We make end-of-line packing machines and sell them through dealers, who now lose orders because we have no robot of our own to stack cartons and sacks on pallets.
Please design a floor-mounted palletizing robot arm; its control cabinet is a separate job.

1. Payload 25 kg, gripper included, at a reach of 1900 mm from the turning axis to the tool's centre.
2. At 1.2 m from that axis, the tool face must work from 0.2 m to 1.5 m above the floor.
3. The arm must serve 310° round its base, and swing a full load half a turn in 2 s.
4. The load stays level within 0.5° wherever the arm goes, and can be turned to any heading. Places repeat within 0.2 mm.
5. Supply is 220 V, with no more than 7.9 kW of motors installed.
6. It bolts to our plinths: four M16 anchors on a 315 mm square. Grippers fit ISO 9409-1-80-6-M8.
7. An 8 mm air hose and control signals for the gripper must reach the outer arm without loose lines in front of the arm or on more than one side of it.
8. Carton dust and splashes: IP54.
9. No more than 300 kg, so that dealers can place it with their usual lifting gear.
10. If power fails, nothing drops. With the drives off, a fitter can release each axis separately.
11. If control is lost, hard stops must end each limited motion. A blow at full speed and load must not break or bend the arm.
12. A dealer's fitter changes any motor, worn end stop or battery on site with hand tools, without taking the arm apart.
13. We expect 300 a year. Works cost without the cabinet should stay under EUR 12,000, so that dealers can sell at about twice that.

## Design

**1. What 25 kg at 1900 mm asks of each axis**

Four driven motions are enough: waist, shoulder, elbow and tool turn. The arms are 780 and 910 mm long. The shoulder lies 175 mm ahead of the waist axis and the tool 140 mm ahead of the wrist. With the elbow open to 140°, shoulder and wrist are √(780² + 910² − 2·780·910·cos 140°) = 1589 mm apart, so the reach is 175 + 1589 + 140 = 1904 mm.

The payload weighs 245 N. It loads the shoulder with 245 × 1.589 = 389 N m and the elbow with 245 × 0.910 = 223 N m. With the arm's own weight, the shoulder's static load is estimated at 1010 N m.

| Axis | Motor | Ratio | Rated / peak, N m | Estimated need in a 0.4 s start, N m |
|---|---|---|---|---|
| Waist | 3 kW | 131 | 980 / 2450 | 1090 |
| Shoulder | 3 kW | 161 | 1225 / 3060 | 1640 |
| Elbow | 1.5 kW | 121 | 460 / 1380 | 580 |
| Tool | 0.4 kW | 100 | 67 / 157 | depends on the load's inertia |

The shoulder's rating covers its static load, so I leave out a balancing spring. The motors add up to 7.9 kW, which rules out a third 3 kW motor at the elbow.

**2. Keeping the carton level without a fifth motor**

A powered wrist tilt would need another servo, reducer, drive and pair of cables, and would lose its level if its zero were lost. Two parallelograms do it mechanically: a rear link from turret to elbow plate, and an upper link from that plate to the wrist. They cost four plain castings and their pivots, which suits the price aim.

The upper link's pivots lie 144 mm ahead of and 198 mm above elbow and wrist, a crank of 245 mm at 54°. The linkage therefore folds flat with the forearm 54° above level. The controller stops at 40°, where the lever is still 245 × sin 14° = 59 mm.

Six passive pivots carry the linkage. Each has two preloaded taper roller bearings, because play here would tilt the load.

**3. Driving the elbow at the elbow**

A motor at the shoulder with a driving rod would keep 18 kg of motor and reducer off the arm. That mass costs 18 × 9.81 × 0.78 = 138 N m at the shoulder, which the drive can afford. The rod would add a crank, a link and more bearings, so the drive sits on the elbow axis.

Nine M12 screws on a 58 mm radius hold the shoulder's carrier. At 55 kN each and a friction of 0.2, they hold 9 × 55 × 0.2 × 0.058 = 5.7 kN m, against a peak of 3.06. A blow on a stop adds the torque of the braked rotor, which must be worked out before release.

**4. Ten lines through a turning waist**

Cables outside the base would wrap round it over 310°. A hollow reducer lets them rise on the axis instead. The ten lines fill about half of a 42 mm liner. The motor therefore stands beside the axis and drives through 23 and 82 teeth: 82/23 × 36.75 = 131.

A turn of slack inside the base shares the twist. Further up, the lines stay on the far side and inside the arms. A steel bracket carries them past the folding forearm. Air and signals end 290 and 320 mm before the wrist pivot.

**5. Stopping a waist that turns almost all the way round**

Fixed pads standing back to back would take 2 × 64 mm, plus say 10 mm of backing and a 20 mm striker. At a radius of 161 mm that is 56°, which leaves 304°: too little. Instead, a steel slider is carried along by a bridge in the collar and swings 10° each way between two pads. The waist keeps ±175° and touches at about 176°.

The shoulder has a buffer at each end. The forward one meets a horn on the turret at a radius of 117.5 mm. Drive peak and arm weight load it with up to (3060 + 1010) / 0.1175 = 35 kN, and a full-speed blow with an estimated 60 kN, so the horn is ductile iron with a 10 mm root radius. A buffer on the lower arm stops the elbow's downward fold. Another, on the elbow plate, stops the forearm about 41° above level, short of the linkage's dead centre.

**6. Light where it swings, iron where it stands**

Lower arm, forearm and wrist frame are A356. Iron is 2.6 times as dense and would use up the shoulder's margin. The forearm tapers from 170 to 81 mm deep round a 7 mm wall. Base, turret, collar, rear bracket, rear link and elbow plate carry the stop blows, so they are iron; so is the slim upper link.

At 300 a year, sand patterns pay back; die-casting tools for pieces this large would not. Welded arms would need jigs and stress relief for every piece.

**7. What a dealer's fitter can reach**

Each motor has its own spigot and leaves outward with its input gear. The tool motor lifts out on an adapter with its wave generator. Every pad is held by one sunk screw from outside. The battery sits under a screw cap on the rear plate, beside four guarded brake buttons. The 3 kW motor is used twice, which keeps spares and purchasing simple.

**Making**

- Castings: sand-cast with 1.2° draft and 2.5 mm of stock on main seats. Related bores are cut in one set-up, because the parallelograms depend on their pitch.
- Pins, spacers, rings, caps, cable sleeve, wrist adapter and tool flange: turned.
- Brake board: FR4, etched and soldered.
- Waist gears: hobbed, case-hardened and ground in their seats.
- Waist stop: milled from a plasma-cut blank.
- Connector plate, floor cover and harness bracket: laser-cut; only the bracket is bent.
- Gaskets: cut on a steel-rule die, squeezed from 3 to 2 mm against steel rings.
- Bought: motors, reducers, bearings, seals, connectors, clamps and polyurethane blocks.

**Assembly**

1. Build the waist gearing into the turret; add collar and rear bracket.
2. Put sleeve, stop and pads into the base, lower the turret, and bolt the carrier from below.
3. Build stub, elbow plate, buffers and both arm reducers onto the lower arm; slide it into the turret.
4. Fit the shoulder and waist motors, then the forearm and its motor.
5. Hang the bench-built wrist; fit both links, tighten their pins, and cap the pivots.
6. Pull the harness, close the plate and floor cover, grease, run in, and set the zeros with a pin gauge.

**Check against the brief**

1. Payload and reach: 1904 mm, met; the shoulder's static load lies below its rating, and the estimated starts lie below the drives' peaks.
2. Working height: met. At 1.5 m, shoulder and wrist are 1420 mm apart, against 1589 available, and the forearm slopes 21° up, against 40° allowed. At 0.2 m they are 905 mm apart, and it slopes 63° down, against 110°.
3. Turn: 350°, met. Half a turn takes 180/130 + 0.4 = 1.8 s; to be tested with a full load.
4. Level: estimated tilt 0.2° at the shortest lever; to be tested. Heading: ±360°, met. Repeatability: to be tested.
5. Supply: 220 V and 7.9 kW, met.
6. Anchors: four 18 mm holes for M16 on a 315 mm square, met. Tool face: six M8 on an 80 mm circle, met. The rim is the standard's 100 mm, since at 110 mm grippers that centre on the outside wouldn't fit. The pin gauge's holes in the rim and the wrist ring stand 15° from the nearest M8 thread; in line with one, the drill's point would run 1.2 mm into it.
7. Air and signals: an 8 mm hose and a signal cable, inside the arms or on their far side only, met. The tightest moving bends are estimated at 8 cable diameters against 7.5 allowed, so the harness needs a life test.
8. IP54: to be tested.
9. Mass: 262.2 kg, met, even if harness, grease and paint add an estimated 10 kg.
10. Holding: the shoulder's brake gives 15 × 161 = 2415 N m against 1010, and the elbow's 15 × 121 = 1815 N m against less than 580, met. Each brake has its own button, which needs the cabinet's 24 V; the arms must be slung first.
11. Hard stops: missed. A full-speed blow on the forward shoulder stop is expected to yield the skin of the horn's root, and the rear link may touch the hub; both need inspection afterwards, as does the elbow plate after a blow on its buffer. Only the controller limits the tool's turn, the forearm's slope of 110° downward and, with the arm leaning forward, the elbow's upper limit of 50°. Full-speed blows on the two smaller buffers, at the shoulder's backward and the elbow's downward end, are to be tested. On the waist's stop such a blow, 497 J, is expected to press a pad with 41 kN; the strength of slider, bridge and trough isn't shown yet, and must be calculated and then proved by a blow. Before release, horn, elbow plate and rear link must be changed until a blow at full speed and load in a test neither bends them nor brings the link against the hub. Hard stops that stand such a blow must be added for the three limits that only the controller keeps, with every heading of the tool still in reach. The model doesn't yet have the changes named here: it still has the unchanged horn, elbow plate and rear link, and it lacks the hard stops for those three limits.
12. Service: met; the arm is slung before a shoulder or elbow motor comes off. Link pivots have no nipples, so their lids are levered off for fresh grease.
13. Cost: not costed; quotes and working hours must still be summed and held against the EUR 12,000. The passive levelling, sand castings, shared motor and catalogue-size reducers serve it.

design.py (build123d, millimetres) builds the pieces and their assembly, and ends with product, the parts list, where each made piece names the folder of its shop programs. Its other words: bodies: what moves as one, the first standing still; joins: how the copies of a body hold; joints: a tree, each at 0 in the pose drawn; after: joints that move first; loops: pins that close a linkage; couples: gears, screws, belts and cables; followers: pushed along until they touch; cables: drawn only; order: each copy with the way it comes from, and how far; show: about six seconds of the product at work; stands: false if it is held, hung or bolted down; mounted: what a wall, door or bench holds; pushed: stays until it is moved on; carries: the load of its use; yearly: how many are made in a year; spec: the ratings, loads, sizes and flows of such a product; drives: what moves each axis; tools: tool points with their payload; unit: two parts of one bought reducer or screw. Part 1 of 5:

FILE: design.py
"""Four-axis palletizing robot: 25 kg at 1900 mm, its flange kept level by two parallelograms."""
import math
from collections import namedtuple
from functools import cache

from build123d import *


# Arms, links, plate and bracket are drawn from the side: x forward, y up, z out toward the linkage's side.
# A "depth" is such a z, measured from the robot's centre plane.
SIDE = Rot(90, 0, 0)
FLIP = Rot(180, 0, 0)

Seat = namedtuple("Seat", "d mouth floor")  # a machined bore, and the levels at which it starts and ends
Tap = namedtuple("Tap", "d mouth depth spots")  # tapped holes; a positive depth runs toward +z
Lug = namedtuple("Lug", "x y angle")  # where a casting's clamping lug is cut off, and the way it points
Bay = namedtuple("Bay", "size face angle floor run")  # a buffer and its bed: length, width and depth, middle of its face, the way it looks, and how far the bed runs on


def polar(r, angle, centre=(0, 0)):
    return centre[0] + r * math.cos(math.radians(angle)), centre[1] + r * math.sin(math.radians(angle))


def ring_of(r, count, start=0, centre=(0, 0)):
    return [polar(r, start + 360 * k / count, centre) for k in range(count)]


def plus(a, b):
    return a[0] + b[0], a[1] + b[1]


# ---- Axes
SHOULDER = (175, 523)
ARM_LENGTH = 780
FOREARM_LENGTH = 910
J4_AHEAD = 140
TOOL_BELOW = 134
REAR_CRANK = (-335, 160)  # from shoulder and elbow to the rear link's pivots
UPPER_CRANK = (144, 198)  # from elbow and wrist pivot to the upper link's pivots
ELBOW = plus(SHOULDER, (0, ARM_LENGTH))
WRIST = plus(ELBOW, (FOREARM_LENGTH, 0))
BRACKET_PIVOT = plus(SHOULDER, REAR_CRANK)

# ---- Shop sizes
DRAFT = 1.2
STOCK = 2.5
LEAD = 0.8  # lead-in chamfer of seats
PILOT_PLAY = 0.03
PRESS = 0.04
LUG_WIDTH, LUG_THICK = 11, 8
PITCH = {3: 0.5, 4: 0.7, 5: 0.8, 6: 1, 8: 1.25, 10: 1.5, 12: 1.75, 16: 1, 18: 1, 20: 1, 36: 2}
TAP_DRILL = {3: 2.5, 4: 3.3, 5: 4.2, 6: 5, 8: 6.8, 10: 8.5, 12: 10.2, 16: 15, 36: 34}
CLEARANCE = {3: 3.4, 4: 4.5, 5: 5.5, 6: 6.6, 8: 9, 10: 11, 12: 13.5}
COUNTERBORE = {5: 9.5, 6: 11, 8: 14, 10: 17.5, 12: 19}
CAP_HEAD = {3: (5.5, 2.5), 4: (7, 3), 5: (8.5, 4), 6: (10, 5), 8: (13, 6), 10: (16, 8), 12: (18, 10)}  # ISO 4762: head, key
BUTTON_HEAD = {5: (9.5, 2.75, 3), 8: (14, 4.4, 5)}  # ISO 7380: head, height, key
DOWEL, DOWEL_LENGTH, TIGHT = 8, 20, 0.02  # a pressed dowel's or ring's hole is so much under size
# A dowel that only clocks its joint stands in a slot, which points to the pilot or to the other dowel, so that their distance may stray.
# In a reducer it is a push fit, and its slot shuts it in
DOWEL_SLOT = 0.5  # so much longer than wide
O_CORD, O_GROOVE_WIDTH, O_GROOVE_DEPTH, FACE_GROOVE = 2, 2.65, 1.5, 3
GROMMET_GRIP = 0.6  # a grommet is so much over its seat
GAUGE_HOLE = (4, 6)  # one each side of every axis: a gauge with two pins joins them at the axis's zero
TICK, TICK_DEPTH, TICK_LENGTH = 3, 0.6, 8  # zero marks
BUFFER_EDGE, BUFFER_BULGE, BUFFER_GRIP, BUFFER_SCREW = 3, 6, 10, 5  # a buffer has room to bulge on each side, and one sunk screw


def drill_depth(tap):
    """Full-diameter depth of the hole under a thread."""
    return abs(tap.depth) + math.ceil(2 * PITCH[tap.d])


# ---- Servo motors with brake and absolute encoder; flanges 130 and 60, keys to DIN 6885
Socket = namedtuple("Socket", "d pitch length height reach")  # a circular connector's thread; its plug's cable lies at height, and begins at reach
M40_SOCKET, M23_SOCKET, M17_SOCKET, M12_SOCKET = Socket(40, 1.5, 20, 45, 55), Socket(23, 1, 14, 28, 32), Socket(17, 1, 10, 20, 28), Socket(12, 1, 5, 9, 20)
# Each is centred by its plain spigot, and seals with its flange on an O-ring, "face_ring", in a groove of its housing
Servo = namedtuple("Servo", "frame length plate notch cap pilot spigot circle bolt shaft shaft_length key journal power face_ring")
BIG_SERVO = Servo(130, 275, 13, 23, 107, 110, 6, 145, 8, 22, 50, (6, 32), 25, M40_SOCKET, 116)
ELBOW_SERVO = BIG_SERVO._replace(length=205, power=M23_SOCKET)
WRIST_SERVO = Servo(60, 168, 8, 12, 54, 50, 4, 70, 5, 14, 30, (5, 18), 15, M17_SOCKET, 54)
SERVO_CAP_HEIGHT = 17
SHAFT_THREAD_DEPTH = {8: 19, 5: 12.5}  # DIN 332 centre holes
INPUT_WEB, WAVE_WEB = 9, 7  # from a shaft's end to the head of the screw that holds its gear
HUB_GAP = 1  # such a gear's bore bottoms on the shaft's end, and its hub stays so far off the shoulder
INPUT_GAP = 2  # between an input gear's end and the floor of its carrier

# ---- Cycloidal reducers, near the catalogue sizes 100C, 125N and 60N, with bolt patterns to order
Cycloid = namedtuple("Cycloid", "length carrier body flange flange_from flange_to pilot bolt_r bolt case_r case_bolt crank_r input ratio face_ring port")
J1_GEAR = Cycloid(80, 164, 199, 250, 38, 62, 90, 62, 12, 116.5, 10, 55, 72, 36.75, 100, (70, 20))
J2_GEAR = Cycloid(76, 150, 186, 221, 20, 44, 70, 58, 12, 102, 10, 42, 36, 161, 140, (61, 240))
J3_GEAR = Cycloid(66, 122, 150, 183, 18, 38, 70, 45, 10, 84, 8, 36, 36, 121, 112, (49, 120))
CARRIER_SPIGOT = 4
CASE_INSET = (6, 8)  # the case is shorter than the carrier by so much in front and behind
POST_SPREAD = 23
BOLT_SINK = {12: 13, 10: 15}
GREASE_PORT = 5  # through each carrier, at the radius and angle "port": grease goes in on one side of the gears and out on the other
HOLLOW_BORE = 54
OUTPUT_DEPTH = 60  # both arm reducers meet the lower arm at this depth


def carrier_bolts(gear):
    return [polar(gear.bolt_r, post + k * POST_SPREAD) for post in (60, 180, 300) for k in (-1, 0, 1)]


def carrier_dowel(gear):
    return gear.bolt_r + 4, 0


def case_end(gear):
    return gear.length - CASE_INSET[1]


def motor_bolts(servo, centre=(0, 0)):
    return ring_of(servo.circle / 2, 4, 45, centre)


# ---- Passive pivots: taper roller bearings 32005 and 32006 (ISO 355), spiral circlips in grooves of DIN 472's diameters
# A cage stands proud of its cone's small face, so a circlip's bore and a setting ring keep to the bearings' abutment sizes (DIN 5418)
Pivot = namedtuple("Pivot", "bore outside width cup collar spacer groove seal clip_bore ring")
LINK_PIVOT = Pivot(25, 47, 15, 11.5, 37, 5, 49.5, 4, 41.5, 30)
MAIN_PIVOT = Pivot(30, 55, 17, 13, 45, 7, 58, 4, 49, 36)
CLIP, CLIP_PLAY, CLIP_OPENING, CAGE_PROUD = 2, 0.15, 16, 1
PAIR_GAP = 2 * CLIP  # in the links and at the stub, two circlips in one groove hold the cups apart
CLIP_GROOVE, PAIR_GROOVE = CLIP + CLIP_PLAY, PAIR_GAP + CLIP_PLAY
# A setting ring lies inside the rims of both cages, which hold it near enough to the axis for the pin's lead-in
SETTING_EDGE, SETTING_RIM = 0.6, 0.2
# A pin stops short of its pilot's floor, so its screw clamps cones, setting ring and spacer; the ring is ground to suit, for 0.03 of preload
PIN_HEAD, PIN_SHOULDER, PIN_PILOT, PIN_ENTRY, PIN_PLAY = 3.5, 4, 6, 5.5, 0.015
PIN_SCREW, PIN_THREAD, PIN_DRILLED, PIN_ENGAGED = 10, 17, 20, 14
STUB_BOLT = 12  # the stub also takes the forearm's stop
LINK_SCREW, WRIST_LINK_SCREW, STUB_SCREW, SHAFT_SCREW = 50, 60, 50, 120  # lengths
CAP_HEIGHT, CAP_LID, CAP_SKIRT = 5, 2, 1.8
CAP_FLOOR = 1.5  # inside the skirt; the stub's cap is pressed flush with the floor of the carrier's pilot
CAP_RIM = 71  # an outer cap's lid covers its eye, and is levered off for fresh grease

# ---- Base
FOOT, FOOT_CORNER, FOOT_TOP, PAD_TOP, PAD_FROM = 390, 37, 20, 25, 140
RELIEF, RELIEF_HEIGHT = 100, 5
BASE_PARTING = 10
ANCHOR_D, ANCHOR_PITCH = 18, 315  # for M16 anchors
ANCHORS = [(x * ANCHOR_PITCH / 2, y * ANCHOR_PITCH / 2) for x in (-1, 1) for y in (-1, 1)]
CONE_R, NECK_R, NECK_FROM, BASE_TOP = 176, 137.5, 181, 221
BASE_WALL, DECK_UNDER = 14, 194
GUSSET_ANGLES, GUSSET_THICK, GUSSET_TOP, GUSSET_TOE = (30, 60, 120, 240, 300, 330), 11, (152, 117), 215
RIB_ANGLES, RIB_WIDTH, RIB_ENDS = (0, 30, 60, 90, 120, 240, 270, 300, 330), 13, ((172, 44), (151, 132))
BOX_REAR, BOX_HALF, BOX_TOP = -247, 112, 207
BOX_WALL, REAR_WALL = 11, 16
STOP_LUG_R, STOP_LUG_ANGLE, STOP_LUG, STOP_LUG_TOP = 210, 14, (46, 20), 250
FLOOR_OPENING, FLOOR_SEAT = 284, Seat(324, RELIEF_HEIGHT, 8)
FLOOR_TAP = Tap(5, FLOOR_SEAT.floor, 10, ring_of(152, 6))
FLOOR_COVER_D, FLOOR_COVER_THICK = 322, 2
DECK_SPOT = Seat(22, DECK_UNDER, DECK_UNDER + 2)
BASE_PILOT = Seat(J1_GEAR.pilot, BASE_TOP, BASE_TOP - CARRIER_SPIGOT - 0.5)
SLEEVE_D, SLEEVE_BORE, SLEEVE_COLLAR, SLEEVE_ENDS = 50, 44, (59, 5.5), (196, 355)
SLEEVE_FLOAT = 0.5  # between its collar and the carrier's spigot, so that the carrier bears on the deck alone
SLEEVE_STEP = Seat(60, BASE_PILOT.floor, BASE_TOP - CARRIER_SPIGOT - SLEEVE_FLOAT - SLEEVE_COLLAR[1])
SLEEVE_SEAT = Seat(SLEEVE_D, SLEEVE_STEP.floor, DECK_UNDER - 2)
SLEEVE_O_RING = 203
LINER_BORE, LINER_FOOT, LINER_FLARE = 42, SLEEVE_ENDS[0] - 4, (48, 0.8)  # the flare lies between sleeve and grommet
BASE_EARTH_SPOT, BASE_EARTH = Seat(42, DECK_UNDER, DECK_SPOT.floor), Tap(6, DECK_SPOT.floor, 11, [(-47, -81)])
BASE_GREASE_HEIGHT, PORT_RING, NIPPLE_SINK, WAIST_GAUGE_ANGLE = 205, 8, (18, 8.5), 10
# Waist stop: a bridge in the collar's groove takes a steel slider along by its tooth. The slider's foot runs in the deck, and its tail
# swings between two pads in an open trough on the far side, where they are seen and renewed. They touch at 176 degrees each way
# The drive's peak puts 12 MPa on a pad. A hit at full speed and reach, 497 J, squeezes it 24 mm with 41 kN, and ends by 185 degrees
TRACK_R, TRACK_WIDTH, TRACK_ANGLE, BRIDGE_HALF, COLLAR_GROOVE = 116.5, 18, 94, 10, 13.5
SLIDE_R, SLIDE_WIDTH, SLIDE_HALF, SLIDE_FLOOR, SLIDE_PLAY = 111, 31, 56, 189, 1
STOP_FOOT_HALF, STOP_TOOTH_HALF, STOP_TOOTH_HEIGHT, STOP_TAIL_END, STOP_TAIL_BLEND, WAIST_STOP_SWING = 36, 4, 14, 188, 10, 10
WAIST_PAD, WAIST_PAD_R, WAIST_PAD_GAP = (64, 38, 34), 161, 41  # the gap is from the middle to each pad's face
TRACK = Rot(0, 0, TRACK_ANGLE)  # x points out along the slider's tail
SHELF, SHELF_LEVELS, SLIDE_BED = ((128, 0), (156, 262), 14), (169, BASE_TOP - 1), (60, 175)  # the bed under the slide: width and underside
TROUGH, TROUGH_FLOOR = ((162, 0), (62, 2 * (WAIST_PAD_GAP + WAIST_PAD[0] + 1)), 10), SLIDE_FLOOR - 2
THROAT, TROUGH_DRAIN = ((121, 0), (34, 140), 10), (8, (176, 0))
WAIST_BAYS = [Bay(WAIST_PAD, (WAIST_PAD_R, way * WAIST_PAD_GAP), -90 * way, -TROUGH_FLOOR, 0) for way in (-1, 1)]  # seen from below

# ---- Connector plate on the back of the box, seen from behind
PANEL, PANEL_THICK, PANEL_HEIGHT, PANEL_OPENING = (200, 170), 3, 109, (164, 134)
GASKET_THICK, GASKET, LIMITER = 3, 2, (8, 5.3)  # foam as cut and as squeezed; the screws clamp through steel rings
PANEL_SCREWS = [(x, y) for x in (-91, 0, 91) for y in (-77, 0, 77) if x or y]
PANEL_TAP = Tap(5, -GASKET, -9, PANEL_SCREWS)
Connector = namedtuple("Connector", "at flange cutout holes")
POWER_INLET = Connector((0, -43), (140, 43), (112, 35), (130, 32))  # size 24B bulkhead housing
SIGNAL_INLET = Connector((-33, 38), (93, 43), (65, 35), (83, 32))  # size 10B bulkhead housing
INLET_FLANGE, INLET_INSERT, INLET_LEVER = 4, 20, 57
SEAL_SHEET, SEAL_GAP = 1, 0.85  # gaskets of inlets, fittings and buttons: as sold, and as squeezed
AIR_INLET, EARTH_STUD, BATTERY = (38, 4), (26, 56), (66, 10)
COUPLING_THREAD, COUPLING_LENGTH, COUPLING_REACH = 16, 9, 16
HOLDER_THREAD, HOLDER_NECK, HOLDER_ENDS = 20, 18, (-45, 11)  # the cell goes in from outside, under a screw cap
RELIEF_FRAME, PILLAR = (156, 22, 17), 90
PILLARS = [plus(POWER_INLET.at, (x, 0)) for x in (-72, 72)]
BOARD, BOARD_THICK, BOARD_AT, STANDOFF = (104, 40), 1.6, (-28, -3.5), 25
BOARD_HOLES = [(x * (BOARD[0] / 2 - 4), y * (BOARD[1] / 2 - 4)) for x in (-1, 1) for y in (-1, 1)]
CHANNELS = (-19, -5, 9, 23)  # along the board: one brake each
BOARD_PLUGS, BUTTON_PLUG = {"supply": (-38, -12), "brakes": (2, 14), "battery": (38, -12), "encoders": (38, 12)}, -13.5
BUTTONS, BUTTON_GUARD = [(x, y) for x in (50, 70) for y in (58, 38)], (17, 14, 12)  # a guard's outside, bore and height
BUTTON_THREAD, STANDOFF_HOLE, BLIND_NUT_HOLE, EARTH_THREAD = 7, 4.2, 5.4, 6
CELL, CELL_BAY = (14.5, 50.5), 14.8  # IEC 60086, size AA


def inlet_screws(inlet):
    return [plus(inlet.at, (x * inlet.holes[0] / 2, y * inlet.holes[1] / 2)) for x in (-1, 1) for y in (-1, 1)]


PANEL_PLACE = Location(Plane((BOX_REAR - GASKET, 0, PANEL_HEIGHT), x_dir=(0, -1, 0), z_dir=(-1, 0, 0)))

# ---- Waist
COLLAR_D, COLLAR_FOOT = 263, BASE_TOP + 1.5
DRUM_R, DRUM_FOOT, DRUM_TOP = 142, BASE_TOP + J1_GEAR.flange_to, 366
COLLAR_HEIGHT = DRUM_FOOT - 0.5 - COLLAR_FOOT
COLLAR_LEDGE = BASE_TOP + J1_GEAR.flange_from - COLLAR_FOOT
COLLAR_SINK = 24.5
COLLAR_DRAINS, DRAIN_SINK = ring_of(TRACK_R, 4, 34), (14, 19)  # the mill holds the collar by them
MODULE, PINION_TEETH, WHEEL_TEETH, BACKLASH = 2, 23, 82, 0.1
J1_MOTOR_ANGLE, J1_MOTOR_FACE = 79, 360
J1_MOTOR = polar(MODULE * (PINION_TEETH + WHEEL_TEETH) / 2, J1_MOTOR_ANGLE)
J1_CASE_BOLTS = ring_of(J1_GEAR.case_r, 12, J1_MOTOR_ANGLE)[1:]  # none under the pinion
WHEEL_FOOT, WHEEL_WIDTH, WHEEL_PILOT, WHEEL_SHOULDER = 311, 18, (66, 3), (70, 4)
# The gear's bearing and the sleeve's seal lie above the room's grease: the bearing is sealed for life, and the seal packed on assembly
WHEEL_BEARING, WHEEL_GRIP, WHEEL_FLOAT = (65, 85, 10), 0.01, 0.5  # 6813-2RS: tight on the gear, sliding in the turret
WHEEL_BOLTS, WHEEL_SINK = ring_of(42, 6), 6.5
WHEEL_VENTS = ring_of(62, 3, 30)  # they let the grease through
INPUT_FLANGE = (98, 9)
PINION_WIDTH, PINION_HUB, PINION_LENGTH = 22, 36, 44.5
PINION_WASHER, HUB_FILLET = (30, 3), 1
GEAR_ROOM_R, GEAR_ROOM_TOP = 90, WHEEL_FOOT + WHEEL_WIDTH + WHEEL_SHOULDER[1]
J1_SEAT = Seat(J1_GEAR.body, DRUM_FOOT, BASE_TOP + case_end(J1_GEAR) + 2)
WHEEL_SEAT = Seat(WHEEL_BEARING[1] + TIGHT, GEAR_ROOM_TOP, GEAR_ROOM_TOP + WHEEL_BEARING[2] + WHEEL_FLOAT)
WHEEL_RELIEF = Seat(78, WHEEL_SEAT.floor, WHEEL_SEAT.floor + 2)
SLEEVE_SEAL = Seat(65, WHEEL_RELIEF.floor, WHEEL_RELIEF.floor + 8)
SLEEVE_PASS = Seat(52, SLEEVE_SEAL.floor, DRUM_TOP + 1)
WAIST_GROMMET = (SLEEVE_PASS.d + GROMMET_GRIP, 10)
WAIST_CLAMP, WAIST_CLAMP_SPOT = (96, 50, 25), Seat(24, DRUM_TOP, DRUM_TOP - STOCK)
WAIST_CLAMP_TAP = Tap(6, WAIST_CLAMP_SPOT.floor, -11.5, [(-39, 0), (39, 0)])
J1_MOTOR_PILOT = Seat(BIG_SERVO.pilot, J1_MOTOR_FACE, J1_MOTOR_FACE - BIG_SERVO.spigot - 1)
PINION_WELL = Seat(56, J1_MOTOR_PILOT.floor, 300)
J1_MOTOR_BED_AT, J1_MOTOR_BED, J1_MOTOR_BED_R = plus(J1_MOTOR, (0, 7)), (140, 150), 25
J1_CASE_TAP = Tap(J1_GEAR.case_bolt, DRUM_FOOT, 22, J1_CASE_BOLTS)
J1_MOTOR_TAP = Tap(BIG_SERVO.bolt, J1_MOTOR_FACE, -15, motor_bolts(BIG_SERVO, J1_MOTOR))
DRUM_HOLES, DRUM_SPOT = J1_CASE_BOLTS[1:3] + J1_CASE_BOLTS[4:8], Seat(24, DRUM_TOP, DRUM_TOP - 4)  # these run through to spot faces on top
BAR_DEPTH, BAR_HEIGHT, BAR_PITCH, BAR_BOSS = 155, 294, 160, 27
BAR_ROOT, BAR_HALF, BAR_EDGE = 90, (BAR_PITCH + BAR_BOSS) / 2 + 1, 2
BAR_TAP = Tap(10, BAR_DEPTH, -18, [(x * BAR_PITCH / 2, BAR_HEIGHT) for x in (-1, 1)])
FAR_BAR_DEPTH = -175  # its twin, for the second lifting bracket
FAR_BAR_TAP = Tap(BAR_TAP.d, FAR_BAR_DEPTH, -BAR_TAP.depth, BAR_TAP.spots)
DOG_SHELF_ENDS, DOG_SHELF_HALF, DOG_SHELF_EDGE = (130, 165), 22, 3
DOG_TAP = Tap(10, DRUM_FOOT, 20, [(151, 0)])
DRUM_GREASE_HEIGHT, DRUM_GREASE_ANGLE = 318, 180

# ---- Shoulder housing and wall of the turret, seen from the side
HOUSING_R, HOUSING_BACK, HOUSING_FRONT, HOUSING_RIM, HOUSING_BLEND = 122, -24, 50, (117, 55), 9
MOTOR_BOSS_R, J2_MOTOR_FACE = 86, -50
WALL_BACK, WALL_FRONT, WALL_PAD = 27, 42, 44
PYLON = [(-102, 350), (140, 343), (178, 345, 8), (184, 371, 20), (252, 430), (175, 560), (103, 621), (-102, 476, 10)]
NICHE = [(-135, 340), (58, 340), (58, 655), (-135, 520)]  # behind the wall, for the harness
STOP_BLOCKS = [((29, 531), (25, 40), -14), ((212, 380), (39, 26), 28)]  # centre, size, angle
STOP_BLOCK_DEPTH, STOP_BLOCK_BLEND = 64, 3
# The rim stands up as a horn, with a straight back that runs into the front block, and stops the arm's fall. The buffer strikes its end
# above a wide fillet, and the end leans so that the blow runs along it; the flange's recess is cut down its inner face
HORN = [polar(100, -28), polar(121, -28), (*polar(126.5, -44), 60), (*polar(134, -67), 10), (*polar(142, -84), 4), polar(100, -84)]
HORN_DEPTH, HORN_END, HORN_LEAN, HORN_ROOT = 85, (117.5, -44), 6, 10
J2_RECESS = Seat(J2_GEAR.flange + 1, HOUSING_RIM[1], OUTPUT_DEPTH - J2_GEAR.flange_to)
J2_SEAT = Seat(J2_GEAR.body, J2_RECESS.floor, OUTPUT_DEPTH - case_end(J2_GEAR) - 2)
J2_ROOM = Seat(J2_GEAR.carrier + 6, J2_SEAT.floor, OUTPUT_DEPTH - J2_GEAR.length - 4)
J2_MOTOR_PILOT = Seat(BIG_SERVO.pilot, J2_MOTOR_FACE, J2_ROOM.floor + 1)
J2_CASE_BOLTS = ring_of(J2_GEAR.case_r, 12, 15)
J2_CASE_SPOT = Seat(20, HOUSING_BACK, HOUSING_BACK + 2)
J2_MOTOR_TAP = Tap(BIG_SERVO.bolt, J2_MOTOR_FACE, 15, motor_bolts(BIG_SERVO, SHOULDER))
TURRET_EARTH = Tap(EARTH_THREAD, J2_MOTOR_FACE, 11, [plus(SHOULDER, (0, 76))])
J2_GREASE_DEPTH, J2_GREASE_ANGLE = -37, 60
# The harness clamp stands on a pad over the motor's flange and points to the far side, so that the lines leave it along the shoulder's axis
CLAMP_AT, CLAMP_SIZE, CLAMP_PITCH = (SHOULDER[0], 66, 649), (20, 88, 18), 76
CLAMP_PAD, CLAMP_PAD_FACE = (CLAMP_SIZE[1] + 6, 18), -CLAMP_AT[1] - CLAMP_SIZE[0] / 2 - 1  # its width and height as cast, and the depth of its end
CLAMP_HOLES = [(0, y * CLAMP_PITCH / 2) for y in (-1, 1)]
CLAMP_TAP = Tap(5, CLAMP_AT[2], -9, [plus(CLAMP_AT, hole[::-1]) for hole in CLAMP_HOLES])
GREASE_THREAD, GREASE_TAP = 8, 13
DRAIN_PITCH, DRAIN_DRILL = 1, 7  # the lower arm's outlets take plugs to DIN 906, M8 x 1

# ---- Rear bracket, in the turret's side view
BRACKET = [(-187, 672), (-153, 475, 14), (-123, 461, 35), (-100, 386, 9), (-9, 448, 9), (-9, 526, 35), (-78, 622, 300), (-131, 700)]
BRACKET_FOOT_DEPTH, BRACKET_BLADE_DEPTH, BRACKET_PARTING = 69, 56, 48
BRACKET_CREASE, BRACKET_SLOPE = (-131, 464), 33
BRACKET_RIB = [(-156, 655), (-96, 526, 4), (-84, 532, 4), (-140, 662)]
BRACKET_PAD = [(-97, 385, 9), (-12, 446, 9), (-12, 532, 9), (-97, 472, 9)]
BRACKET_DOWELS = [(-81, 440), (-34, 477)]
BRACKET_DOWEL_LINE = math.degrees(math.atan2(BRACKET_DOWELS[1][1] - BRACKET_DOWELS[0][1], BRACKET_DOWELS[1][0] - BRACKET_DOWELS[0][0]))
BRACKET_SLOT_DEPTH = DOWEL_LENGTH / 2 + 1  # in the back, at the upper dowel
BRACKET_TAP = Tap(10, WALL_PAD, 17, [(-84, 414), (-52, 443), (-28, 503), (-80, 466)])
WALL_SPOT = Seat(20, WALL_BACK, WALL_BACK + 1.5)

# ---- Links
Link = namedtuple("Link", "length offset bend depth pocket")
REAR_LINK = Link(ARM_LENGTH, 20, 78, 42, 21)
UPPER_LINK = Link(FOREARM_LENGTH, 52, 95, 41, 24)
LINK_DEPTH, LINK_WIDTH, LINK_WEB, LINK_RIB = 93, 30, 12, 20
EYE_R, EYE_WIDTH, EYE_CORE = 36, 42, 41
INNER_FACE, OUTER_FACE = LINK_DEPTH - EYE_WIDTH / 2 - 1, LINK_DEPTH + EYE_WIDTH / 2 + 1  # of the bosses that carry the pins
EYE_SEAT = Seat(LINK_PIVOT.outside - PRESS, EYE_WIDTH / 2, -EYE_WIDTH / 2)

# ---- Lower arm, from the shoulder axis
ARM_ROWS = [(25, 102, 141), (90, 93, 141), (155, 84.5, 140), (220, 77.5, 139), (285, 71.5, 138), (350, 67, 137), (415, 65, 136),
            (480, 65, 135), (545, 66, 134), (610, 69, 133), (675, 74, 132), (745, 78.5, 131), (815, 80, 130)]  # height, half width, front
ARM_BACK, ARM_PARTING, ARM_CORNERS = 66, 76, (9, 14)
ARM_WALL, ARM_HOLLOW = 9, (94, 668)
HUB_R, HUB_FACE = 106, 101
BROW = [(-125, 0), (125, 0), (125, 62), (92, 35, 12), (0, 95, 75), (-84, 52, 14), (-125, 72)]
HEAD_R, HEAD_DISC, HEAD_FACE, HEAD_TOP, HEAD_CORNER, HEAD_BOSS_R = 85, 90, 112, 33, 46, 38
BROW_PANEL, BROW_PANEL_SIDE = [(-75, 100), (75, 100), (58, 226, 22), (-58, 226, 22)], [(100, 140), (200, 141.8), (226, 138)]  # outline; height and front
HEAD_STEP = [(-56, 683, 30), (56, 683, 30), (110, 737), (110, 900), (-110, 900), (-110, 737)]
ARM_PADS, ARM_PAD = ((174, 144), (622, 137)), (62, 29)  # height and front of each oval pad; its size
CARRIER_SEAT = Seat(J2_GEAR.pilot, OUTPUT_DEPTH, OUTPUT_DEPTH + CARRIER_SPIGOT + 0.5)
STUB_SEAT = Seat(MAIN_PIVOT.outside - PRESS, CARRIER_SEAT.floor, HEAD_FACE + 1)
STUB_CLIP = OUTER_FACE - MAIN_PIVOT.spacer - MAIN_PIVOT.width - PAIR_GAP / 2
HUB_TAP = Tap(J2_GEAR.bolt, OUTPUT_DEPTH, 30, carrier_bolts(J2_GEAR))
HEAD_TAP = Tap(J3_GEAR.bolt, OUTPUT_DEPTH, 21.5, [plus(p, (0, ARM_LENGTH)) for p in carrier_bolts(J3_GEAR)])
ARM_DOWELS = [carrier_dowel(J2_GEAR), plus(carrier_dowel(J3_GEAR), (0, ARM_LENGTH))]
ARM_ENTRIES, ENTRY_SLOT, ENTRY_FLANGE, ENTRY_THICK, ENTRY_REACH = [((0, 290), 0), ((-26, 440), 90)], (70, 24), (80, 52), 8, 9  # place and angle
ARM_ENTRY_FACE, ENTRY_CORNER, ENTRY_SCREW, ENTRY_HOLES = ARM_BACK + 1, 10, 4, [(0, -19), (0, 19)]
ENTRY_SCREWS = [polar(y, angle + 90, at) for at, angle in ARM_ENTRIES for _, y in ENTRY_HOLES]
# The upper entry stands along the arm's rear edge. A bracket under it carries the lines across the forearm's plane, 37 or more clear of
# the folded forearm, to a clamp on the far side, where their free loop begins. Its sizes are from the middle of the entry
STRAP_THICK, STRAP_BEND, STRAP_WIDTH, STRAP_CORNER = 4, 4, 92, 8
STRAP_TOE, STRAP_HEEL, STRAP_CLAMP, STRAP_REACH = ENTRY_FLANGE[1] / 2, 38, 140, 152
ENTRY_BEDS = [(ARM_ENTRIES[0][0], plus(ENTRY_FLANGE, (2, 2))), (plus(ARM_ENTRIES[1][0], ((STRAP_TOE - STRAP_HEEL) / 2, 0)), (STRAP_TOE + STRAP_HEEL + 2, STRAP_WIDTH + 2))]
ARM_EARTH, ARM_EARTH_SPOT = (0, 345), Seat(42, ARM_BACK, ARM_ENTRY_FACE)
# Buffers for J2 backward, J2 forward and J3 down. Each touches half a degree past the range, takes the drive's rated torque
# in a fifth of its length, and is renewed after a hit at speed
# The forward one holds the drive's peak and the loaded arm, 34 kN, within 2.5 degrees; a hit at speed, 237 J, gives 60 kN
BUFFER, SHOULDER_BUFFER, SHOULDER_BUFFER_AT = (24, 30, 20), (30, 44, 27), (HORN_END[0], HORN_END[1] + 95.3)
BUFFER_BAYS = [Bay(BUFFER, (-73, 124), 207.5, ARM_ENTRY_FACE, 8), Bay(BUFFER, (10, ARM_LENGTH - 119.5), 7, ARM_ENTRY_FACE, 8),
               Bay(SHOULDER_BUFFER, polar(*SHOULDER_BUFFER_AT), SHOULDER_BUFFER_AT[1] - 90 - HORN_LEAN, HORN_DEPTH + 2, 50)]
BAY_CORNER, BUFFER_LUG = 7, 26
EYE_RELIEF_AT, EYE_RELIEF = polar(371, 103.5), Seat(75, ARM_BACK, 118)  # for the rear link's eye while the buffer gives
ARM_FILLS = [(EYE_RELIEF_AT, EYE_RELIEF.d / 2 + ARM_WALL, 145), ((58, 104), 48, 106), ((-57, 134), 26, 87), ((-12, 658), 26, 87)]  # centre, radius, top
ARM_LUGS = [Lug(side * x, y, 90 - 90 * side) for x, y in ((73, 285), (70.5, 610)) for side in (-1, 1)]

# ---- Forearm, from the elbow axis
FOREARM_ROWS = [(60, 85, 45), (145, 75, 45), (230, 67, 44.5), (315, 60, 44), (400, 54, 43), (485, 49.5, 42), (570, 45.5, 41),
                (655, 43, 40.5), (740, 41.5, 40), (825, 40.5, 40), (FOREARM_LENGTH, 40.5, 40)]  # station, half depth, half width
FOREARM_CORNER = 13
FOREARM_WALL, FOREARM_HOLLOW = 7, (112, 860)
ROOT_R, ROOT_FRONT, J3_MOTOR_FACE = 101, 50, -46
TIP_R, TIP_HALF = 41.5, 43
ROOT_FIN = [(-52, 80), (-12, 90), (-20, 127, 4), (-53, 116, 20)]
ROOT_PAD = [(-15, 70), (62, 70), (62, 103, 4), (-15, 103, 4)]
ROOT_SILL, ROOT_SILL_HALF = ((86, -76), (36, 12), 2), 38
ROOT_STOP = [(103, -19, 4), (126, -22, 4), (130, 0, 90), (126, 22, 4), (103, 19, 4), (106, 0, 80)]
MARK_AT, MARK_FLAT, MARK_CORNER, MARK_LEVEL = 104, (32, 22), 7, STOP_BLOCK_DEPTH - 1  # the zero mark lies in a milled flat, open toward the elbow
FOREARM_PADS = [(176, 77, 14), (396, 59, 16), (688, 50, 22), (793, 44.5, 20), (878, 43.5, 12)]  # station, top, length
J3_RECESS = Seat(J3_GEAR.flange + 1, ROOT_FRONT, OUTPUT_DEPTH - J3_GEAR.flange_to)
J3_SEAT = Seat(J3_GEAR.body, J3_RECESS.floor, OUTPUT_DEPTH - case_end(J3_GEAR) - 2)
J3_ROOM = Seat(J3_GEAR.carrier + 6, J3_SEAT.floor, OUTPUT_DEPTH - J3_GEAR.length - 4)
J3_MOTOR_PILOT = Seat(ELBOW_SERVO.pilot, J3_MOTOR_FACE, J3_ROOM.floor + 1)
J3_CASE_BOLTS = ring_of(J3_GEAR.case_r, 12)
J3_CASE_SPOT = Seat(COUNTERBORE[J3_GEAR.case_bolt], J3_MOTOR_FACE, -20)
J3_MOTOR_TAP = Tap(ELBOW_SERVO.bolt, J3_MOTOR_FACE, 20, motor_bolts(ELBOW_SERVO))
J3_GREASE_DEPTH, J3_GREASE_ANGLE = -30, 285
TIP_SEAT = Seat(MAIN_PIVOT.outside - PRESS, TIP_HALF, -TIP_HALF - 1)
FOREARM_PORTS, PORT_D, PORT_CORE = [(185, -44), (470, -41), (700, -39.5)], 36, 30  # station and face; threads to DIN 89280
TOOL_OUTLETS, TOOL_OUTLET_FACE, OUTLET_SPOT = [(590, 13), (620, -13)], -40, 24  # signals and air
PORT_SPOT, GLAND_FLATS, GLAND_HEIGHT = 48, 41, 18
TWIN_CLAMP, TWIN_PITCH, TWIN_SCREW = (24, 36, 22), 20, 6  # for a motor's two leads: length along them, width and height
ELBOW_CLAMP_AT, ELBOW_CLAMP_FACE, ELBOW_CLAMP_TILT = (131, 0), -50, 30  # its mouth looks down and back, toward the loop
FOREARM_LUGS = [Lug(176, 77.3, 90), Lug(793, 44.8, 90), Lug(250, -67, -90), Lug(793, -42, -90)]

# ---- Elbow plate, from the elbow axis
PLATE_EARS, PLATE_EAR, PLATE_EAR_TILT, EAR_BLEND = [(18, 207.5), (-15, 203.5)], (14, 17), 11, 5  # the middle of each foot; width and height
EAR_CORNERS = [(*polar(up * PLATE_EAR[1], PLATE_EAR_TILT + 90, polar(across * PLATE_EAR[0] / 2, PLATE_EAR_TILT - 4, foot)), EAR_BLEND - up)
               for foot in PLATE_EARS for across, up in ((1, 0), (1, 1), (-1, 1), (-1, 0))]
PLATE = [(46, -172, 37), (30, 143, 128), (147, 169), (138, 227), *EAR_CORNERS, (-167, 186.5, 2000), (-335, 189.5), (-335, 130.5), (-99, 113, 82)]
PLATE_WINDOW = [(-39, 68, 11), (6, 80, 12), (24, 128, 110), (66, 176, 10), (-104, 155, 9), (-99, 135, 9), (-66, 118, 80)]
POCKET_END = [(-296, 177, 5), (-290, 158, 34), (-297, 139, 5)]  # it follows the rear boss
PLATE_POCKET = [(23, 52, 5), (30, 136, 120), (108, 169, 5), (98.5, 187, 40), (100, 209, 5), (-90, 173, 1700), *POCKET_END, (-91, 124, 95),
                (-46, 36, 5), (-14, 62, 45)]
PLATE_BACK, PLATE_FRONT, PLATE_WEB, PLATE_BOSS, PLATE_BOSS_R = 118, 144, 14, 147, 31.5
PLATE_PARTING = (PLATE_BACK + PLATE_FRONT) / 2
# A wide, sloping scoop in the back clears the lower arm at full lean; the rear leg carries the forearm's stop past it
PLATE_RELIEF_AT, PLATE_RELIEF_R, PLATE_RELIEF_SLOPE, PLATE_RELIEF_BLEND = (-100, 69), 38, 35, 8
# A horn cast on the plate's back reaches over the forearm, which meets its buffer 41 degrees above level. A hit at speed, 95 J,
# gives 10 kN and ends by 47 degrees, 7 short of the upper link's dead centre. The back's pocket stops short of the horn
ELBOW_BUFFER, PLATE_HORN_TIP = (32, 36, 34), 13
ELBOW_BAY = Bay(ELBOW_BUFFER, (84, 170), -54.5, 48, 0)
PLATE_HORN = [(53, 169, 6), (77, 160, 6), (105, 174, 6), (105, 221, 6), (39, 210, 6)]
PLATE_RIB, PLATE_RIB_RAMP = [(14, 84, 4), (35, 78, 4), (50, 120, 80), (84, 166), (62, 176), (32, 130, 80)], ((76, PLATE_BACK), (176, 66))  # height and depth of its ends
PLATE_BACK_POCKET = [(-160, 173.5, 5), *POCKET_END, (-160, 130, 5)]
PLATE_LUGS = [Lug(-240, 122, -94), Lug(-200, 190.5, 92), Lug(62, 116, -37), Lug(-58, 28, 207)]

# ---- Wrist, from its pivot
CHEEK_IN, CHEEK_OUT, CHEEK_BOSS, CHEEK_BOSS_R = 47, 69, 73, 36.5
NEAR_CHEEK = [(-6, -35), (75, -65, 20), (150, -66), (150, -30), (200, -30), (216, 70, 200), (174, 186), (112, 205), (70, 99, 260), (-10, 33)]
FAR_CHEEK = [(-6, -35), (75, -65, 20), (150, -66), (150, -20, 8), (100, -20, 60), (18, 30)]
REAR_WINDOW = [(25, 29, 15), (62, -1, 110), (136, -24, 22), (136, 190, 12), (81, 82, 220)]
FRONT_WINDOW = [(162, -5, 5), (178, -5, 6), (200, 70, 200), (179, 143, 7), (162, 140, 5)]
STRUT_FOOT, STRUT_FOOT_WIDTH = [(181, -12), (200, -12), (205, 40), (195, 40)], 22
ZERO_MARK = ((139, 153), (9, 14))
WRIST_DRUM_R, WRIST_DRUM_FOOT, WRIST_DRUM_RIM, J4_MOTOR_FACE = 70, -83.5, (-30, -2), -28
J4_OUTPUT, J4_RATIO = -108, 100  # size 25 strain-wave unit
J4_BODY, J4_FLANGE, J4_SPIGOT = (84, 24), (107, 36), (78, 44)  # diameter, and where it ends behind the output face
J4_HUB, J4_PILOT, J4_CUP = 60, (20, 4), 63
J4_CASE_BOLTS, J4_OUTPUT_BOLTS, J4_DOWEL = ring_of(49, 8, 22.5), ring_of(18, 6, 30), (24, 0)
J4_RECESS = Seat(J4_FLANGE[0] + 1, WRIST_DRUM_FOOT, J4_OUTPUT + J4_FLANGE[1])
J4_SEAT = Seat(J4_SPIGOT[0], J4_RECESS.floor, J4_OUTPUT + J4_SPIGOT[1] + 3)
# Motor and wave generator lift out together, on an adapter
ADAPTER_D, ADAPTER_THICK, ADAPTER_SPIGOT, ADAPTER_O_RING, ADAPTER_LEAD = 84, 13, (63, 8), -4, 0.5
ADAPTER_BOLTS = [polar(37, middle + angle) for middle in (0, 180) for angle in (-15, 15)]
ADAPTER_FACE = J4_MOTOR_FACE - ADAPTER_THICK
ADAPTER_SEAT = Seat(ADAPTER_SPIGOT[0], ADAPTER_FACE, J4_SEAT.floor)
ADAPTER_BED, J4_O_RING = ADAPTER_D + 1, -40
ADAPTER_TAP = Tap(5, ADAPTER_FACE, -14, [plus(p, (J4_AHEAD, 0)) for p in ADAPTER_BOLTS])
J4_CASE_TAP = Tap(5, J4_RECESS.floor, 15, [plus(p, (J4_AHEAD, 0)) for p in J4_CASE_BOLTS])
SHAFT_SEAT = Seat(LINK_PIVOT.outside - PRESS, CHEEK_BOSS, CHEEK_IN - 2)
SHAFT_FACE, SHAFT_PAD = -46, 42  # on the far cheek
SHAFT_ENGAGED, PIN_NUT_R, PIN_NUT_FACE = 20.5, 16, 39  # threads in the aluminium are two diameters long
WRIST_CLAMP_TAP = Tap(TWIN_SCREW, -CHEEK_OUT, 15, [(88, -41)])
TIP_CLIP = -SHAFT_FACE - MAIN_PIVOT.spacer - MAIN_PIVOT.width - CLIP / 2
TIP_GROOVE = TIP_CLIP + CLIP_PLAY / 2  # the cups push the clips inward
DISTANCE_TUBE, TUBE_LAND = (MAIN_PIVOT.ring, 2 * TIP_CLIP + CLIP), (54.4, 12)  # the land centres it in the bore until the shaft is in
RING_D, RING_HEIGHT, RING_SINK = 117, 26, 6
# Tool face to ISO 9409-1-80-6-M8
FLANGE_D, FLANGE_THICK, FLANGE_SINK = 100, 23, 15
FLANGE_RECESS = Seat(50, 0, 6)
FLANGE_TAP, FLANGE_PIN = Tap(8, 0, 14, ring_of(40, 6, 30)), ((40, 0), 8, 10)
J4_DOWEL_SIZE, FLANGE_SLOT_DEPTH = (5, 12), 5.3  # the dowel ends just short of its hole's floor in the reducer
FLANGE_BACK = TOOL_BELOW + J4_OUTPUT
FLANGE_TICK_ANGLE, FLANGE_GAUGE_ANGLE = -71, 45  # the gauge's holes lie clear of the flange's threads and the ring's screws

# ---- Harness: diameters, and each line's place across the flat run over the shoulder
LINES = {"J1 power": 15, "J2 power": 15, "J3 power": 12, "J4 power": 9.5, "J1 encoder": 6, "J2 encoder": 6, "J3 encoder": 6, "J4 encoder": 6,
         "tool": 6, "air": 8, "earth": 4}

FLAT_RUN = {"earth": -30, "J3 power": -20.5, "J3 encoder": -10, "air": -1.5, "J4 power": 8.5, "J4 encoder": 18, "tool": 25.5}
IN_SLEEVE = {"J1 power": (-10, 8), "J2 power": (-9, -9), "J1 encoder": (-1.5, 17), "J2 encoder": (1.5, 3), "J3 power": (8, 11.5), "J3 encoder": (16.5, 4.5),
             "air": (4, -5.5), "J4 power": (14.5, -5), "J4 encoder": (9, -14.5), "tool": (1.5, -17)}
IN_RELIEF = {"J1 encoder": -58, "J3 encoder": -49, "J2 encoder": -40, "J4 encoder": -31, "tool": -22, "J3 power": -10, "J1 power": 6, "J2 power": 24,
             "J4 power": 39, "air": 51}
SQUARE_RUN = {"air": (-5.5, -5.5), "J4 power": (5.5, -5.5), "J4 encoder": (5.5, 5.5), "tool": (-5.5, 5.5)}
# The bundle's middle and heading on its turn round the inside of the base: with it a metre of each line shares the waist's twist
TWIST_LOOP = [((-52, -80, 54), (0.55, -0.8, -0.1)), ((35, -122, 46), (1, 0.1, 0)), ((126, 0, 42), (0, 1, 0)), ((15, 125, 42), (-1, 0, 0)),
              ((-68, 62, 48), (-0.15, -1, 0.2)), ((-30, -2, 98), (0.65, -0.25, 0.7)), ((0, 0, 170), (0, 0, 1))]


# ---- Shapes that the pieces are built from
def outline(corners, inset=0.0):
    """A closed wire through corners (x, y) or (x, y, radius), moved inward by inset."""
    points = [Vector(c[0], c[1]) for c in corners]
    hand = math.copysign(1, sum(a.cross(b).Z for a, b in zip(points, points[1:] + points[:1])))
    bends = []
    for k, (point, corner) in enumerate(zip(points, corners)):
        come, go = (point - points[k - 1]).normalized(), (points[(k + 1) % len(points)] - point).normalized()
        turn = math.atan2(come.cross(go).Z, come.dot(go))
        point += Vector(-come.Y - go.Y, come.X + go.X) * (hand * inset / (1 + come.dot(go)))
        radius = corner[2] - inset * hand * math.copysign(1, turn) if len(corner) > 2 else 0
        reach, rise = radius * math.tan(abs(turn) / 2), radius * (1 / math.cos(turn / 2) - 1)
        bends.append((point - come * reach, point + (go - come).normalized() * rise, point + go * reach) if radius else (point,))
    edges = []
    for bend, following in zip(bends, bends[1:] + bends[:1]):
        if len(bend) > 1:
            edges.append(Edge.make_three_point_arc(*bend))
        edges.append(Edge.make_line(bend[-1], following[0]))
    return Wire(edges)


def oblong(centre, size, radius, angle=0):
    """The corners of a rectangle with round corners."""
    spots = [Vector(x * size[0] / 2, y * size[1] / 2).rotate(Axis.Z, angle) for x, y in ((-1, -1), (1, -1), (1, 1), (-1, 1))]
    return [(centre[0] + p.X, centre[1] + p.Y, radius)[:3 if radius else 2] for p in spots]


def slab(corners, low, high, parting, edge=0.0, draft=DRAFT):
    """A cast plate, drafted away from its parting, with round edges on the faces that lie off it."""
    levels = sorted({low, parting, high})
    wires = [outline(corners, abs(z - parting) * math.tan(math.radians(draft))).moved(Pos(0, 0, z)) for z in levels]
    solid = Solid.make_loft(wires, ruled=True)
    return solid.fillet(edge, [e for z in {low, high} - {parting} for e in edges_at(solid, z)]) if edge else solid


def edges_at(shape, z):
    return [e for e in shape.edges() if all(abs(e.position_at(t).Z - z) < 1e-4 for t in (0, 0.4, 1))]


def turned(profile):
    """A solid about Z from its half section: corners (r, z) or (r, z, radius)."""
    return Solid.revolve(Face(outline(profile)).moved(SIDE), 360, Axis.Z)


def boss(r, low, high, parting, edge=0.0, draft=DRAFT):
    """A round cast boss, drafted away from its parting."""
    rim = [(r - abs(z - parting) * math.tan(math.radians(draft)), z, edge)[:3 if edge and z != parting else 2] for z in sorted({low, parting, high})]
    return turned([(0, low), *rim, (0, high)])


def rod(d, a, b):
    return Solid.make_cylinder(d / 2, abs(b - a), Plane.XY.offset(min(a, b)))


def tube(d, bore, a, b, edge=0.0):
    low, high = sorted((a, b))
    if not edge:
        return turned([(bore / 2, low), (d / 2, low), (d / 2, high), (bore / 2, high)])
    return turned([(bore / 2, low + edge), (bore / 2 + edge, low), (d / 2 - edge, low), (d / 2, low + edge),
                   (d / 2, high - edge), (d / 2 - edge, high), (bore / 2 + edge, high), (bore / 2, high - edge)])


def prism(corners, a, b):
    return Solid.extrude(Face(outline(corners)).moved(Pos(0, 0, a)), (0, 0, b - a))


def hexagon(flats, a, b):
    return prism(ring_of(flats / math.sqrt(3), 6), a, b)


def seat(s):
    """What a bore with a lead-in takes away."""
    way = math.copysign(1, s.floor - s.mouth)
    return turned([(0, s.mouth), (s.d / 2 + LEAD, s.mouth), (s.d / 2, s.mouth + way * LEAD), (s.d / 2, s.floor), (0, s.floor)])


def spot(s, above=6):
    """What a spot face or plain counterbore takes away."""
    return rod(s.d, s.mouth - math.copysign(above, s.floor - s.mouth), s.floor)


def drilled(d, mouth, depth):
    """A blind hole with its drill point; a positive depth runs toward +z."""
    return turned([(0, mouth), (d / 2, mouth), (d / 2, mouth + depth), (0, mouth + depth + math.copysign(0.3 * d, depth))])


def tapped(tap):
    """A blind thread at its major diameter, and the tap drill's hole under it."""
    return rod(tap.d, tap.mouth, tap.mouth + tap.depth) + drilled(TAP_DRILL[tap.d], tap.mouth, math.copysign(drill_depth(tap), tap.depth))


def dowel_hole(d, mouth, depth):
    """Reamed to depth, and drilled a little further."""
    return rod(d, mouth, mouth + depth) + drilled(round(d - 0.2, 1), mouth, depth + math.copysign(1, depth))


def dowel_slot(d, mouth, depth, angle=0):
    """Milled to depth, in a hole that is drilled a little further."""
    with BuildPart() as slot:
        with BuildSketch(Plane.XY.offset(mouth)):
            SlotOverall(d + DOWEL_SLOT, d, angle)
        extrude(amount=depth)
        add(drilled(round(d - 0.2, 1), mouth, depth + math.copysign(1, depth)))
    return slot.part


def cut(shape, spots=((0, 0),), frame=Location()):
    """Takes shape out of the part being built, once at each spot of the frame."""
    add([shape.moved(frame * Pos(*p)) for p in spots], mode=Mode.SUBTRACT)


def tap_holes(*taps, frame=Location()):
    for tap in taps:
        cut(tapped(tap), tap.spots, frame)


def radial(r, angle, z):
    """A frame on a round wall, with z pointing out of it."""
    return Rot(0, 0, angle) * Pos(r, 0, z) * Rot(0, 90, 0)


def grease_way(length, drill=TAP_DRILL[GREASE_THREAD]):
    """A thread and the passage behind it."""
    return rod(GREASE_THREAD, 1, -GREASE_TAP) + drilled(drill, 0, -length)


def port_way(gear, rim, z, axis=(0, 0)):
    """The frame and length of the grease way from a rim to a carrier's port."""
    r, angle = gear.port
    return Pos(*axis) * radial(rim, angle, z), rim - r + 1


def gauge_holes(*frames):
    for frame in frames:
        cut(drilled(GAUGE_HOLE[0], 1, -GAUGE_HOLE[1] - 1), frame=frame)


def track_slot(middle, half, width, a, b, r=TRACK_R):
    """A round-ended slot about the waist's axis; half is the angle from its middle to the centre of each end."""
    out, back = ([polar(r + s * width / 2, middle - s * k * half) for k in (-1, 0, 1)] for s in (1, -1))
    tips = [polar(width / 2, middle + s * (half + 90), polar(r, middle + s * half)) for s in (-1, 1)]
    arcs = [out, [out[2], tips[0], back[0]], back, [back[2], tips[1], out[0]]]
    return Solid.extrude(Face(Wire([Edge.make_three_point_arc(*[(*p, a) for p in arc]) for arc in arcs])), (0, 0, b - a))


def bay_frame(bay):
    """On the bay's floor, under the middle of the buffer's face, with x the way it looks."""
    return Pos(*bay.face, bay.floor) * Rot(0, 0, bay.angle)


def buffer_tap(bay):
    """Near the buffer's back, in the frame that the bay is given in."""
    return Tap(BUFFER_SCREW, bay.floor, BUFFER_GRIP + 2, [polar(8 - bay.size[0], bay.angle, bay.face)])


def face_groove(unit, face, way):
    """For the O-ring that keeps the grease from the joint of a reducer's carrier or of a motor's flange."""
    middle = unit.face_ring + O_CORD
    return tube(middle + FACE_GROOVE, middle - FACE_GROOVE, face, face + way * O_GROOVE_DEPTH)


def clip_groove(pivot, z, width):
    return rod(pivot.groove, z - width / 2, z + width / 2)


def lug_stubs(lugs, parting):
    """What stays of the clamping lugs: a flat a little proud of the wall."""
    root = slab(oblong((0, 0), (12, LUG_WIDTH), 0), parting - LUG_THICK / 2, parting + LUG_THICK / 2, parting)
    stub = root & prism(oblong((-10, 0), (20, 30), 0), parting - 10, parting + 10)
    return [stub.moved(Pos(lug.x, lug.y) * Rot(0, 0, lug.angle)) for lug in lugs]


def pin_socket(pivot, face, way, bolt=PIN_SCREW):
    """The pilot and the thread that take a pivot's pin and screw."""
    return Seat(pivot.bore, face, face + way * PIN_PILOT), Tap(bolt, face + way * PIN_PILOT, way * PIN_THREAD, [(0, 0)])


def box_section(half, back, front, parting, corners, wall=0.0):
    """An arm's cross-section, across by depth, drafted from its parting."""
    lean = math.tan(math.radians(DRAFT))
    side = [(half - (parting - back) * lean, back, max(corners[0], wall + 3)), (half, parting), (half - (front - parting) * lean, front, corners[1])]
    side = [side[0], side[2]] if wall else side
    return outline(side + [(-c[0], *c[1:]) for c in side[::-1]], wall)


def seams(shape, one, other):
    """The edges of shape along which two bodies meet."""
    boxes, skins = [body.bounding_box() for body in (one, other)], [Compound(body.shells()) for body in (one, other)]
    within = lambda p: all(low - 0.1 < v < high + 0.1 for box in boxes for low, v, high in zip(box.min, p, box.max))
    return [e for e in shape.edges() if within(e @ 0.5) and all(skin.distance_to(e @ t) < 1e-3 for t in (0.3, 0.7) for skin in skins)]


# ---- Base: grey iron, parted just above the floor, with one core
def cross(inner, radius):
    """The foot, less its four corners."""
    quarter = [(FOOT, inner), (inner, inner, radius), (inner, FOOT)]
    return [(*tuple(Vector(c[0], c[1]).rotate(Axis.Z, 90 * k))[:2], *c[2:]) for k in range(4) for c in quarter]


def gusset():
    blank = slab(oblong((GUSSET_TOE - 40, 0), (90, GUSSET_THICK), 0), FOOT_TOP - 2, GUSSET_TOP[1] + 10, FOOT_TOP - 2)
    side = prism([(130, FOOT_TOP - 2), (GUSSET_TOE + 1.5, FOOT_TOP - 2), GUSSET_TOP, (130, GUSSET_TOP[1])], -20, 20)
    return blank & side.moved(SIDE)


def rib(end):
    """A flat rib down the cone, which runs out below its end."""
    r, z = end
    return prism([(NECK_R - 4, NECK_FROM - 3), (NECK_R + 3, NECK_FROM - 5), end, (r + 0.3, z - 12), (r - 6, z - 12)], -RIB_WIDTH / 2, RIB_WIDTH / 2)


def foot_plate():
    with BuildPart() as foot:
        add(slab(oblong((0, 0), (FOOT, FOOT), FOOT_CORNER), -STOCK, PAD_TOP, BASE_PARTING))
        cut(slab(cross(PAD_FROM - 5, 12), FOOT_TOP, PAD_TOP + 2, PAD_TOP + 2, draft=35))
        cut(slab(cross(RELIEF, 20), -STOCK - 1, RELIEF_HEIGHT, -STOCK - 1, draft=10))
    return foot.part


@cache
def base_body():
    cone = turned([(0, BASE_PARTING), (CONE_R + 2.5, BASE_PARTING), (NECK_R + 0.5, NECK_FROM, 60), (NECK_R - 0.5, BASE_TOP + STOCK), (0, BASE_TOP + STOCK)])
    box = slab(oblong((BOX_REAR + 98, 0), (210, 2 * BOX_HALF), 16), BASE_PARTING, BOX_TOP, BASE_PARTING, edge=10)
    gussets = Compound([gusset().moved(Rot(0, 0, angle)) for angle in GUSSET_ANGLES])
    with BuildPart() as body:
        add([cone.moved(Rot(0, 0, 180)), box])
        fillet([e for e in seams(body.part, cone, box) if e.center().Z > BASE_PARTING + 1], 8)
        add(foot_plate())
        fillet([e for e in edges_at(body.part, FOOT_TOP) if max(abs((e @ 0.5).X), abs((e @ 0.5).Y)) < CONE_R + 1 and min(abs((e @ 0.5).X), abs((e @ 0.5).Y)) < PAD_FROM - 15], 8)
        plain = body.part
        add(gussets.solids())
        fillet(seams(body.part, plain, gussets), 3)
        add([rib(RIB_ENDS[angle in GUSSET_ANGLES]).moved(Rot(0, 0, angle) * SIDE) for angle in RIB_ANGLES])
        add([slab(oblong(polar(STOP_LUG_R, angle), STOP_LUG, 7, angle), BOX_TOP - 2, STOP_LUG_TOP, BOX_TOP - 2, edge=4) for angle in (180 - STOP_LUG_ANGLE, 180 + STOP_LUG_ANGLE)])
        add(slab(oblong(*SHELF), *SHELF_LEVELS, SHELF_LEVELS[0], edge=3).moved(TRACK))
        cut(slab(oblong(*TROUGH), TROUGH_FLOOR, BASE_TOP + 3, BASE_TOP + 3, edge=BUFFER_EDGE, draft=1.5), frame=TRACK)
    return body.part


@cache
def base_room():
    """The inside of cone and box, open to the floor and to the rear."""
    floor = BASE_PARTING + BOX_WALL + 3
    with BuildPart() as room:
        add(turned([(0, -40), (FLOOR_OPENING / 2 - 3, -40), (FLOOR_OPENING / 2, BASE_PARTING), (FLOOR_OPENING / 2, floor + 2), (CONE_R - BASE_WALL - 2, floor + 2, 5),
                    (NECK_R - BASE_WALL, NECK_FROM), (NECK_R - BASE_WALL, DECK_UNDER, 8), (0, DECK_UNDER)]))
        add(slab(oblong((BOX_REAR + REAR_WALL + 90, 0), (180, 2 * (BOX_HALF - BOX_WALL)), 8), floor, DECK_UNDER - 1, floor, edge=4, draft=0.5)
            - Solid.make_box(100, 300, 300, Plane((-66, -150, 0))))
        add(prism(oblong((0, 0), PANEL_OPENING, 8), -REAR_WALL - GASKET - 5, 12).moved(PANEL_PLACE))
        cut(track_slot(TRACK_ANGLE, SLIDE_HALF, *SLIDE_BED, BASE_TOP, SLIDE_R))
    return room.part


BASE_GREASE = port_way(J1_GEAR, NECK_R - NIPPLE_SINK[1], BASE_GREASE_HEIGHT)
NIPPLE_WELL = BASE_GREASE[0] * Pos(0, 0, NIPPLE_SINK[1] + 1), NIPPLE_SINK[1] - 1.4  # the nipple's hexagon stops on the drill's cone
BASE_GAUGE = radial(NECK_R - 0.3, WAIST_GAUGE_ANGLE, BASE_TOP - 10)
PORT_RING_SEAT = Seat(PORT_RING + 2 * O_CORD, BASE_TOP, BASE_TOP - O_GROOVE_DEPTH)


def make_base():
    with BuildPart() as base:
        add(base_body())
        cut(base_room())
        cut(rod(2 * FOOT, 0, -5))
        cut(rod(2 * NECK_R + 4, BASE_TOP, BASE_TOP + 5))
        cut(prism(oblong((BOX_REAR - 10, 0), (20, FOOT), 0), 0, BOX_TOP + 1))
        for bore in (BASE_PILOT, SLEEVE_STEP, SLEEVE_SEAT):
            cut(seat(bore))
        cut(face_groove(J1_GEAR, BASE_TOP, -1))
        cut(spot(FLOOR_SEAT, 10))
        cut(rod(ANCHOR_D, -1, PAD_TOP + 1), ANCHORS)
        cut(rod(CLEARANCE[J1_GEAR.bolt], DECK_UNDER, BASE_TOP) + spot(DECK_SPOT), carrier_bolts(J1_GEAR))
        cut(dowel_slot(DOWEL, BASE_TOP, -DOWEL_LENGTH / 2), [carrier_dowel(J1_GEAR)])
        cut(track_slot(TRACK_ANGLE, SLIDE_HALF, SLIDE_WIDTH, SLIDE_FLOOR, BASE_TOP, SLIDE_R))
        cut(prism(oblong(*THROAT), SLIDE_FLOOR, BASE_TOP), frame=TRACK)
        cut(rod(TROUGH_DRAIN[0], SHELF_LEVELS[0], TROUGH_FLOOR), TROUGH_DRAIN[1:], TRACK)
        tap_holes(*map(buffer_tap, WAIST_BAYS), frame=TRACK * FLIP)
        cut(spot(PORT_RING_SEAT) + drilled(GREASE_PORT, BASE_TOP, BASE_GREASE_HEIGHT - BASE_TOP), [polar(*J1_GEAR.port)])
        cut(grease_way(BASE_GREASE[1]), frame=BASE_GREASE[0])
        cut(drilled(NIPPLE_SINK[0], 0, -NIPPLE_WELL[1]), frame=NIPPLE_WELL[0])
        cut(spot(BASE_EARTH_SPOT), BASE_EARTH.spots)
        gauge_holes(BASE_GAUGE)
        tap_holes(FLOOR_TAP, BASE_EARTH)
        tap_holes(PANEL_TAP, frame=PANEL_PLACE)
    return base.part
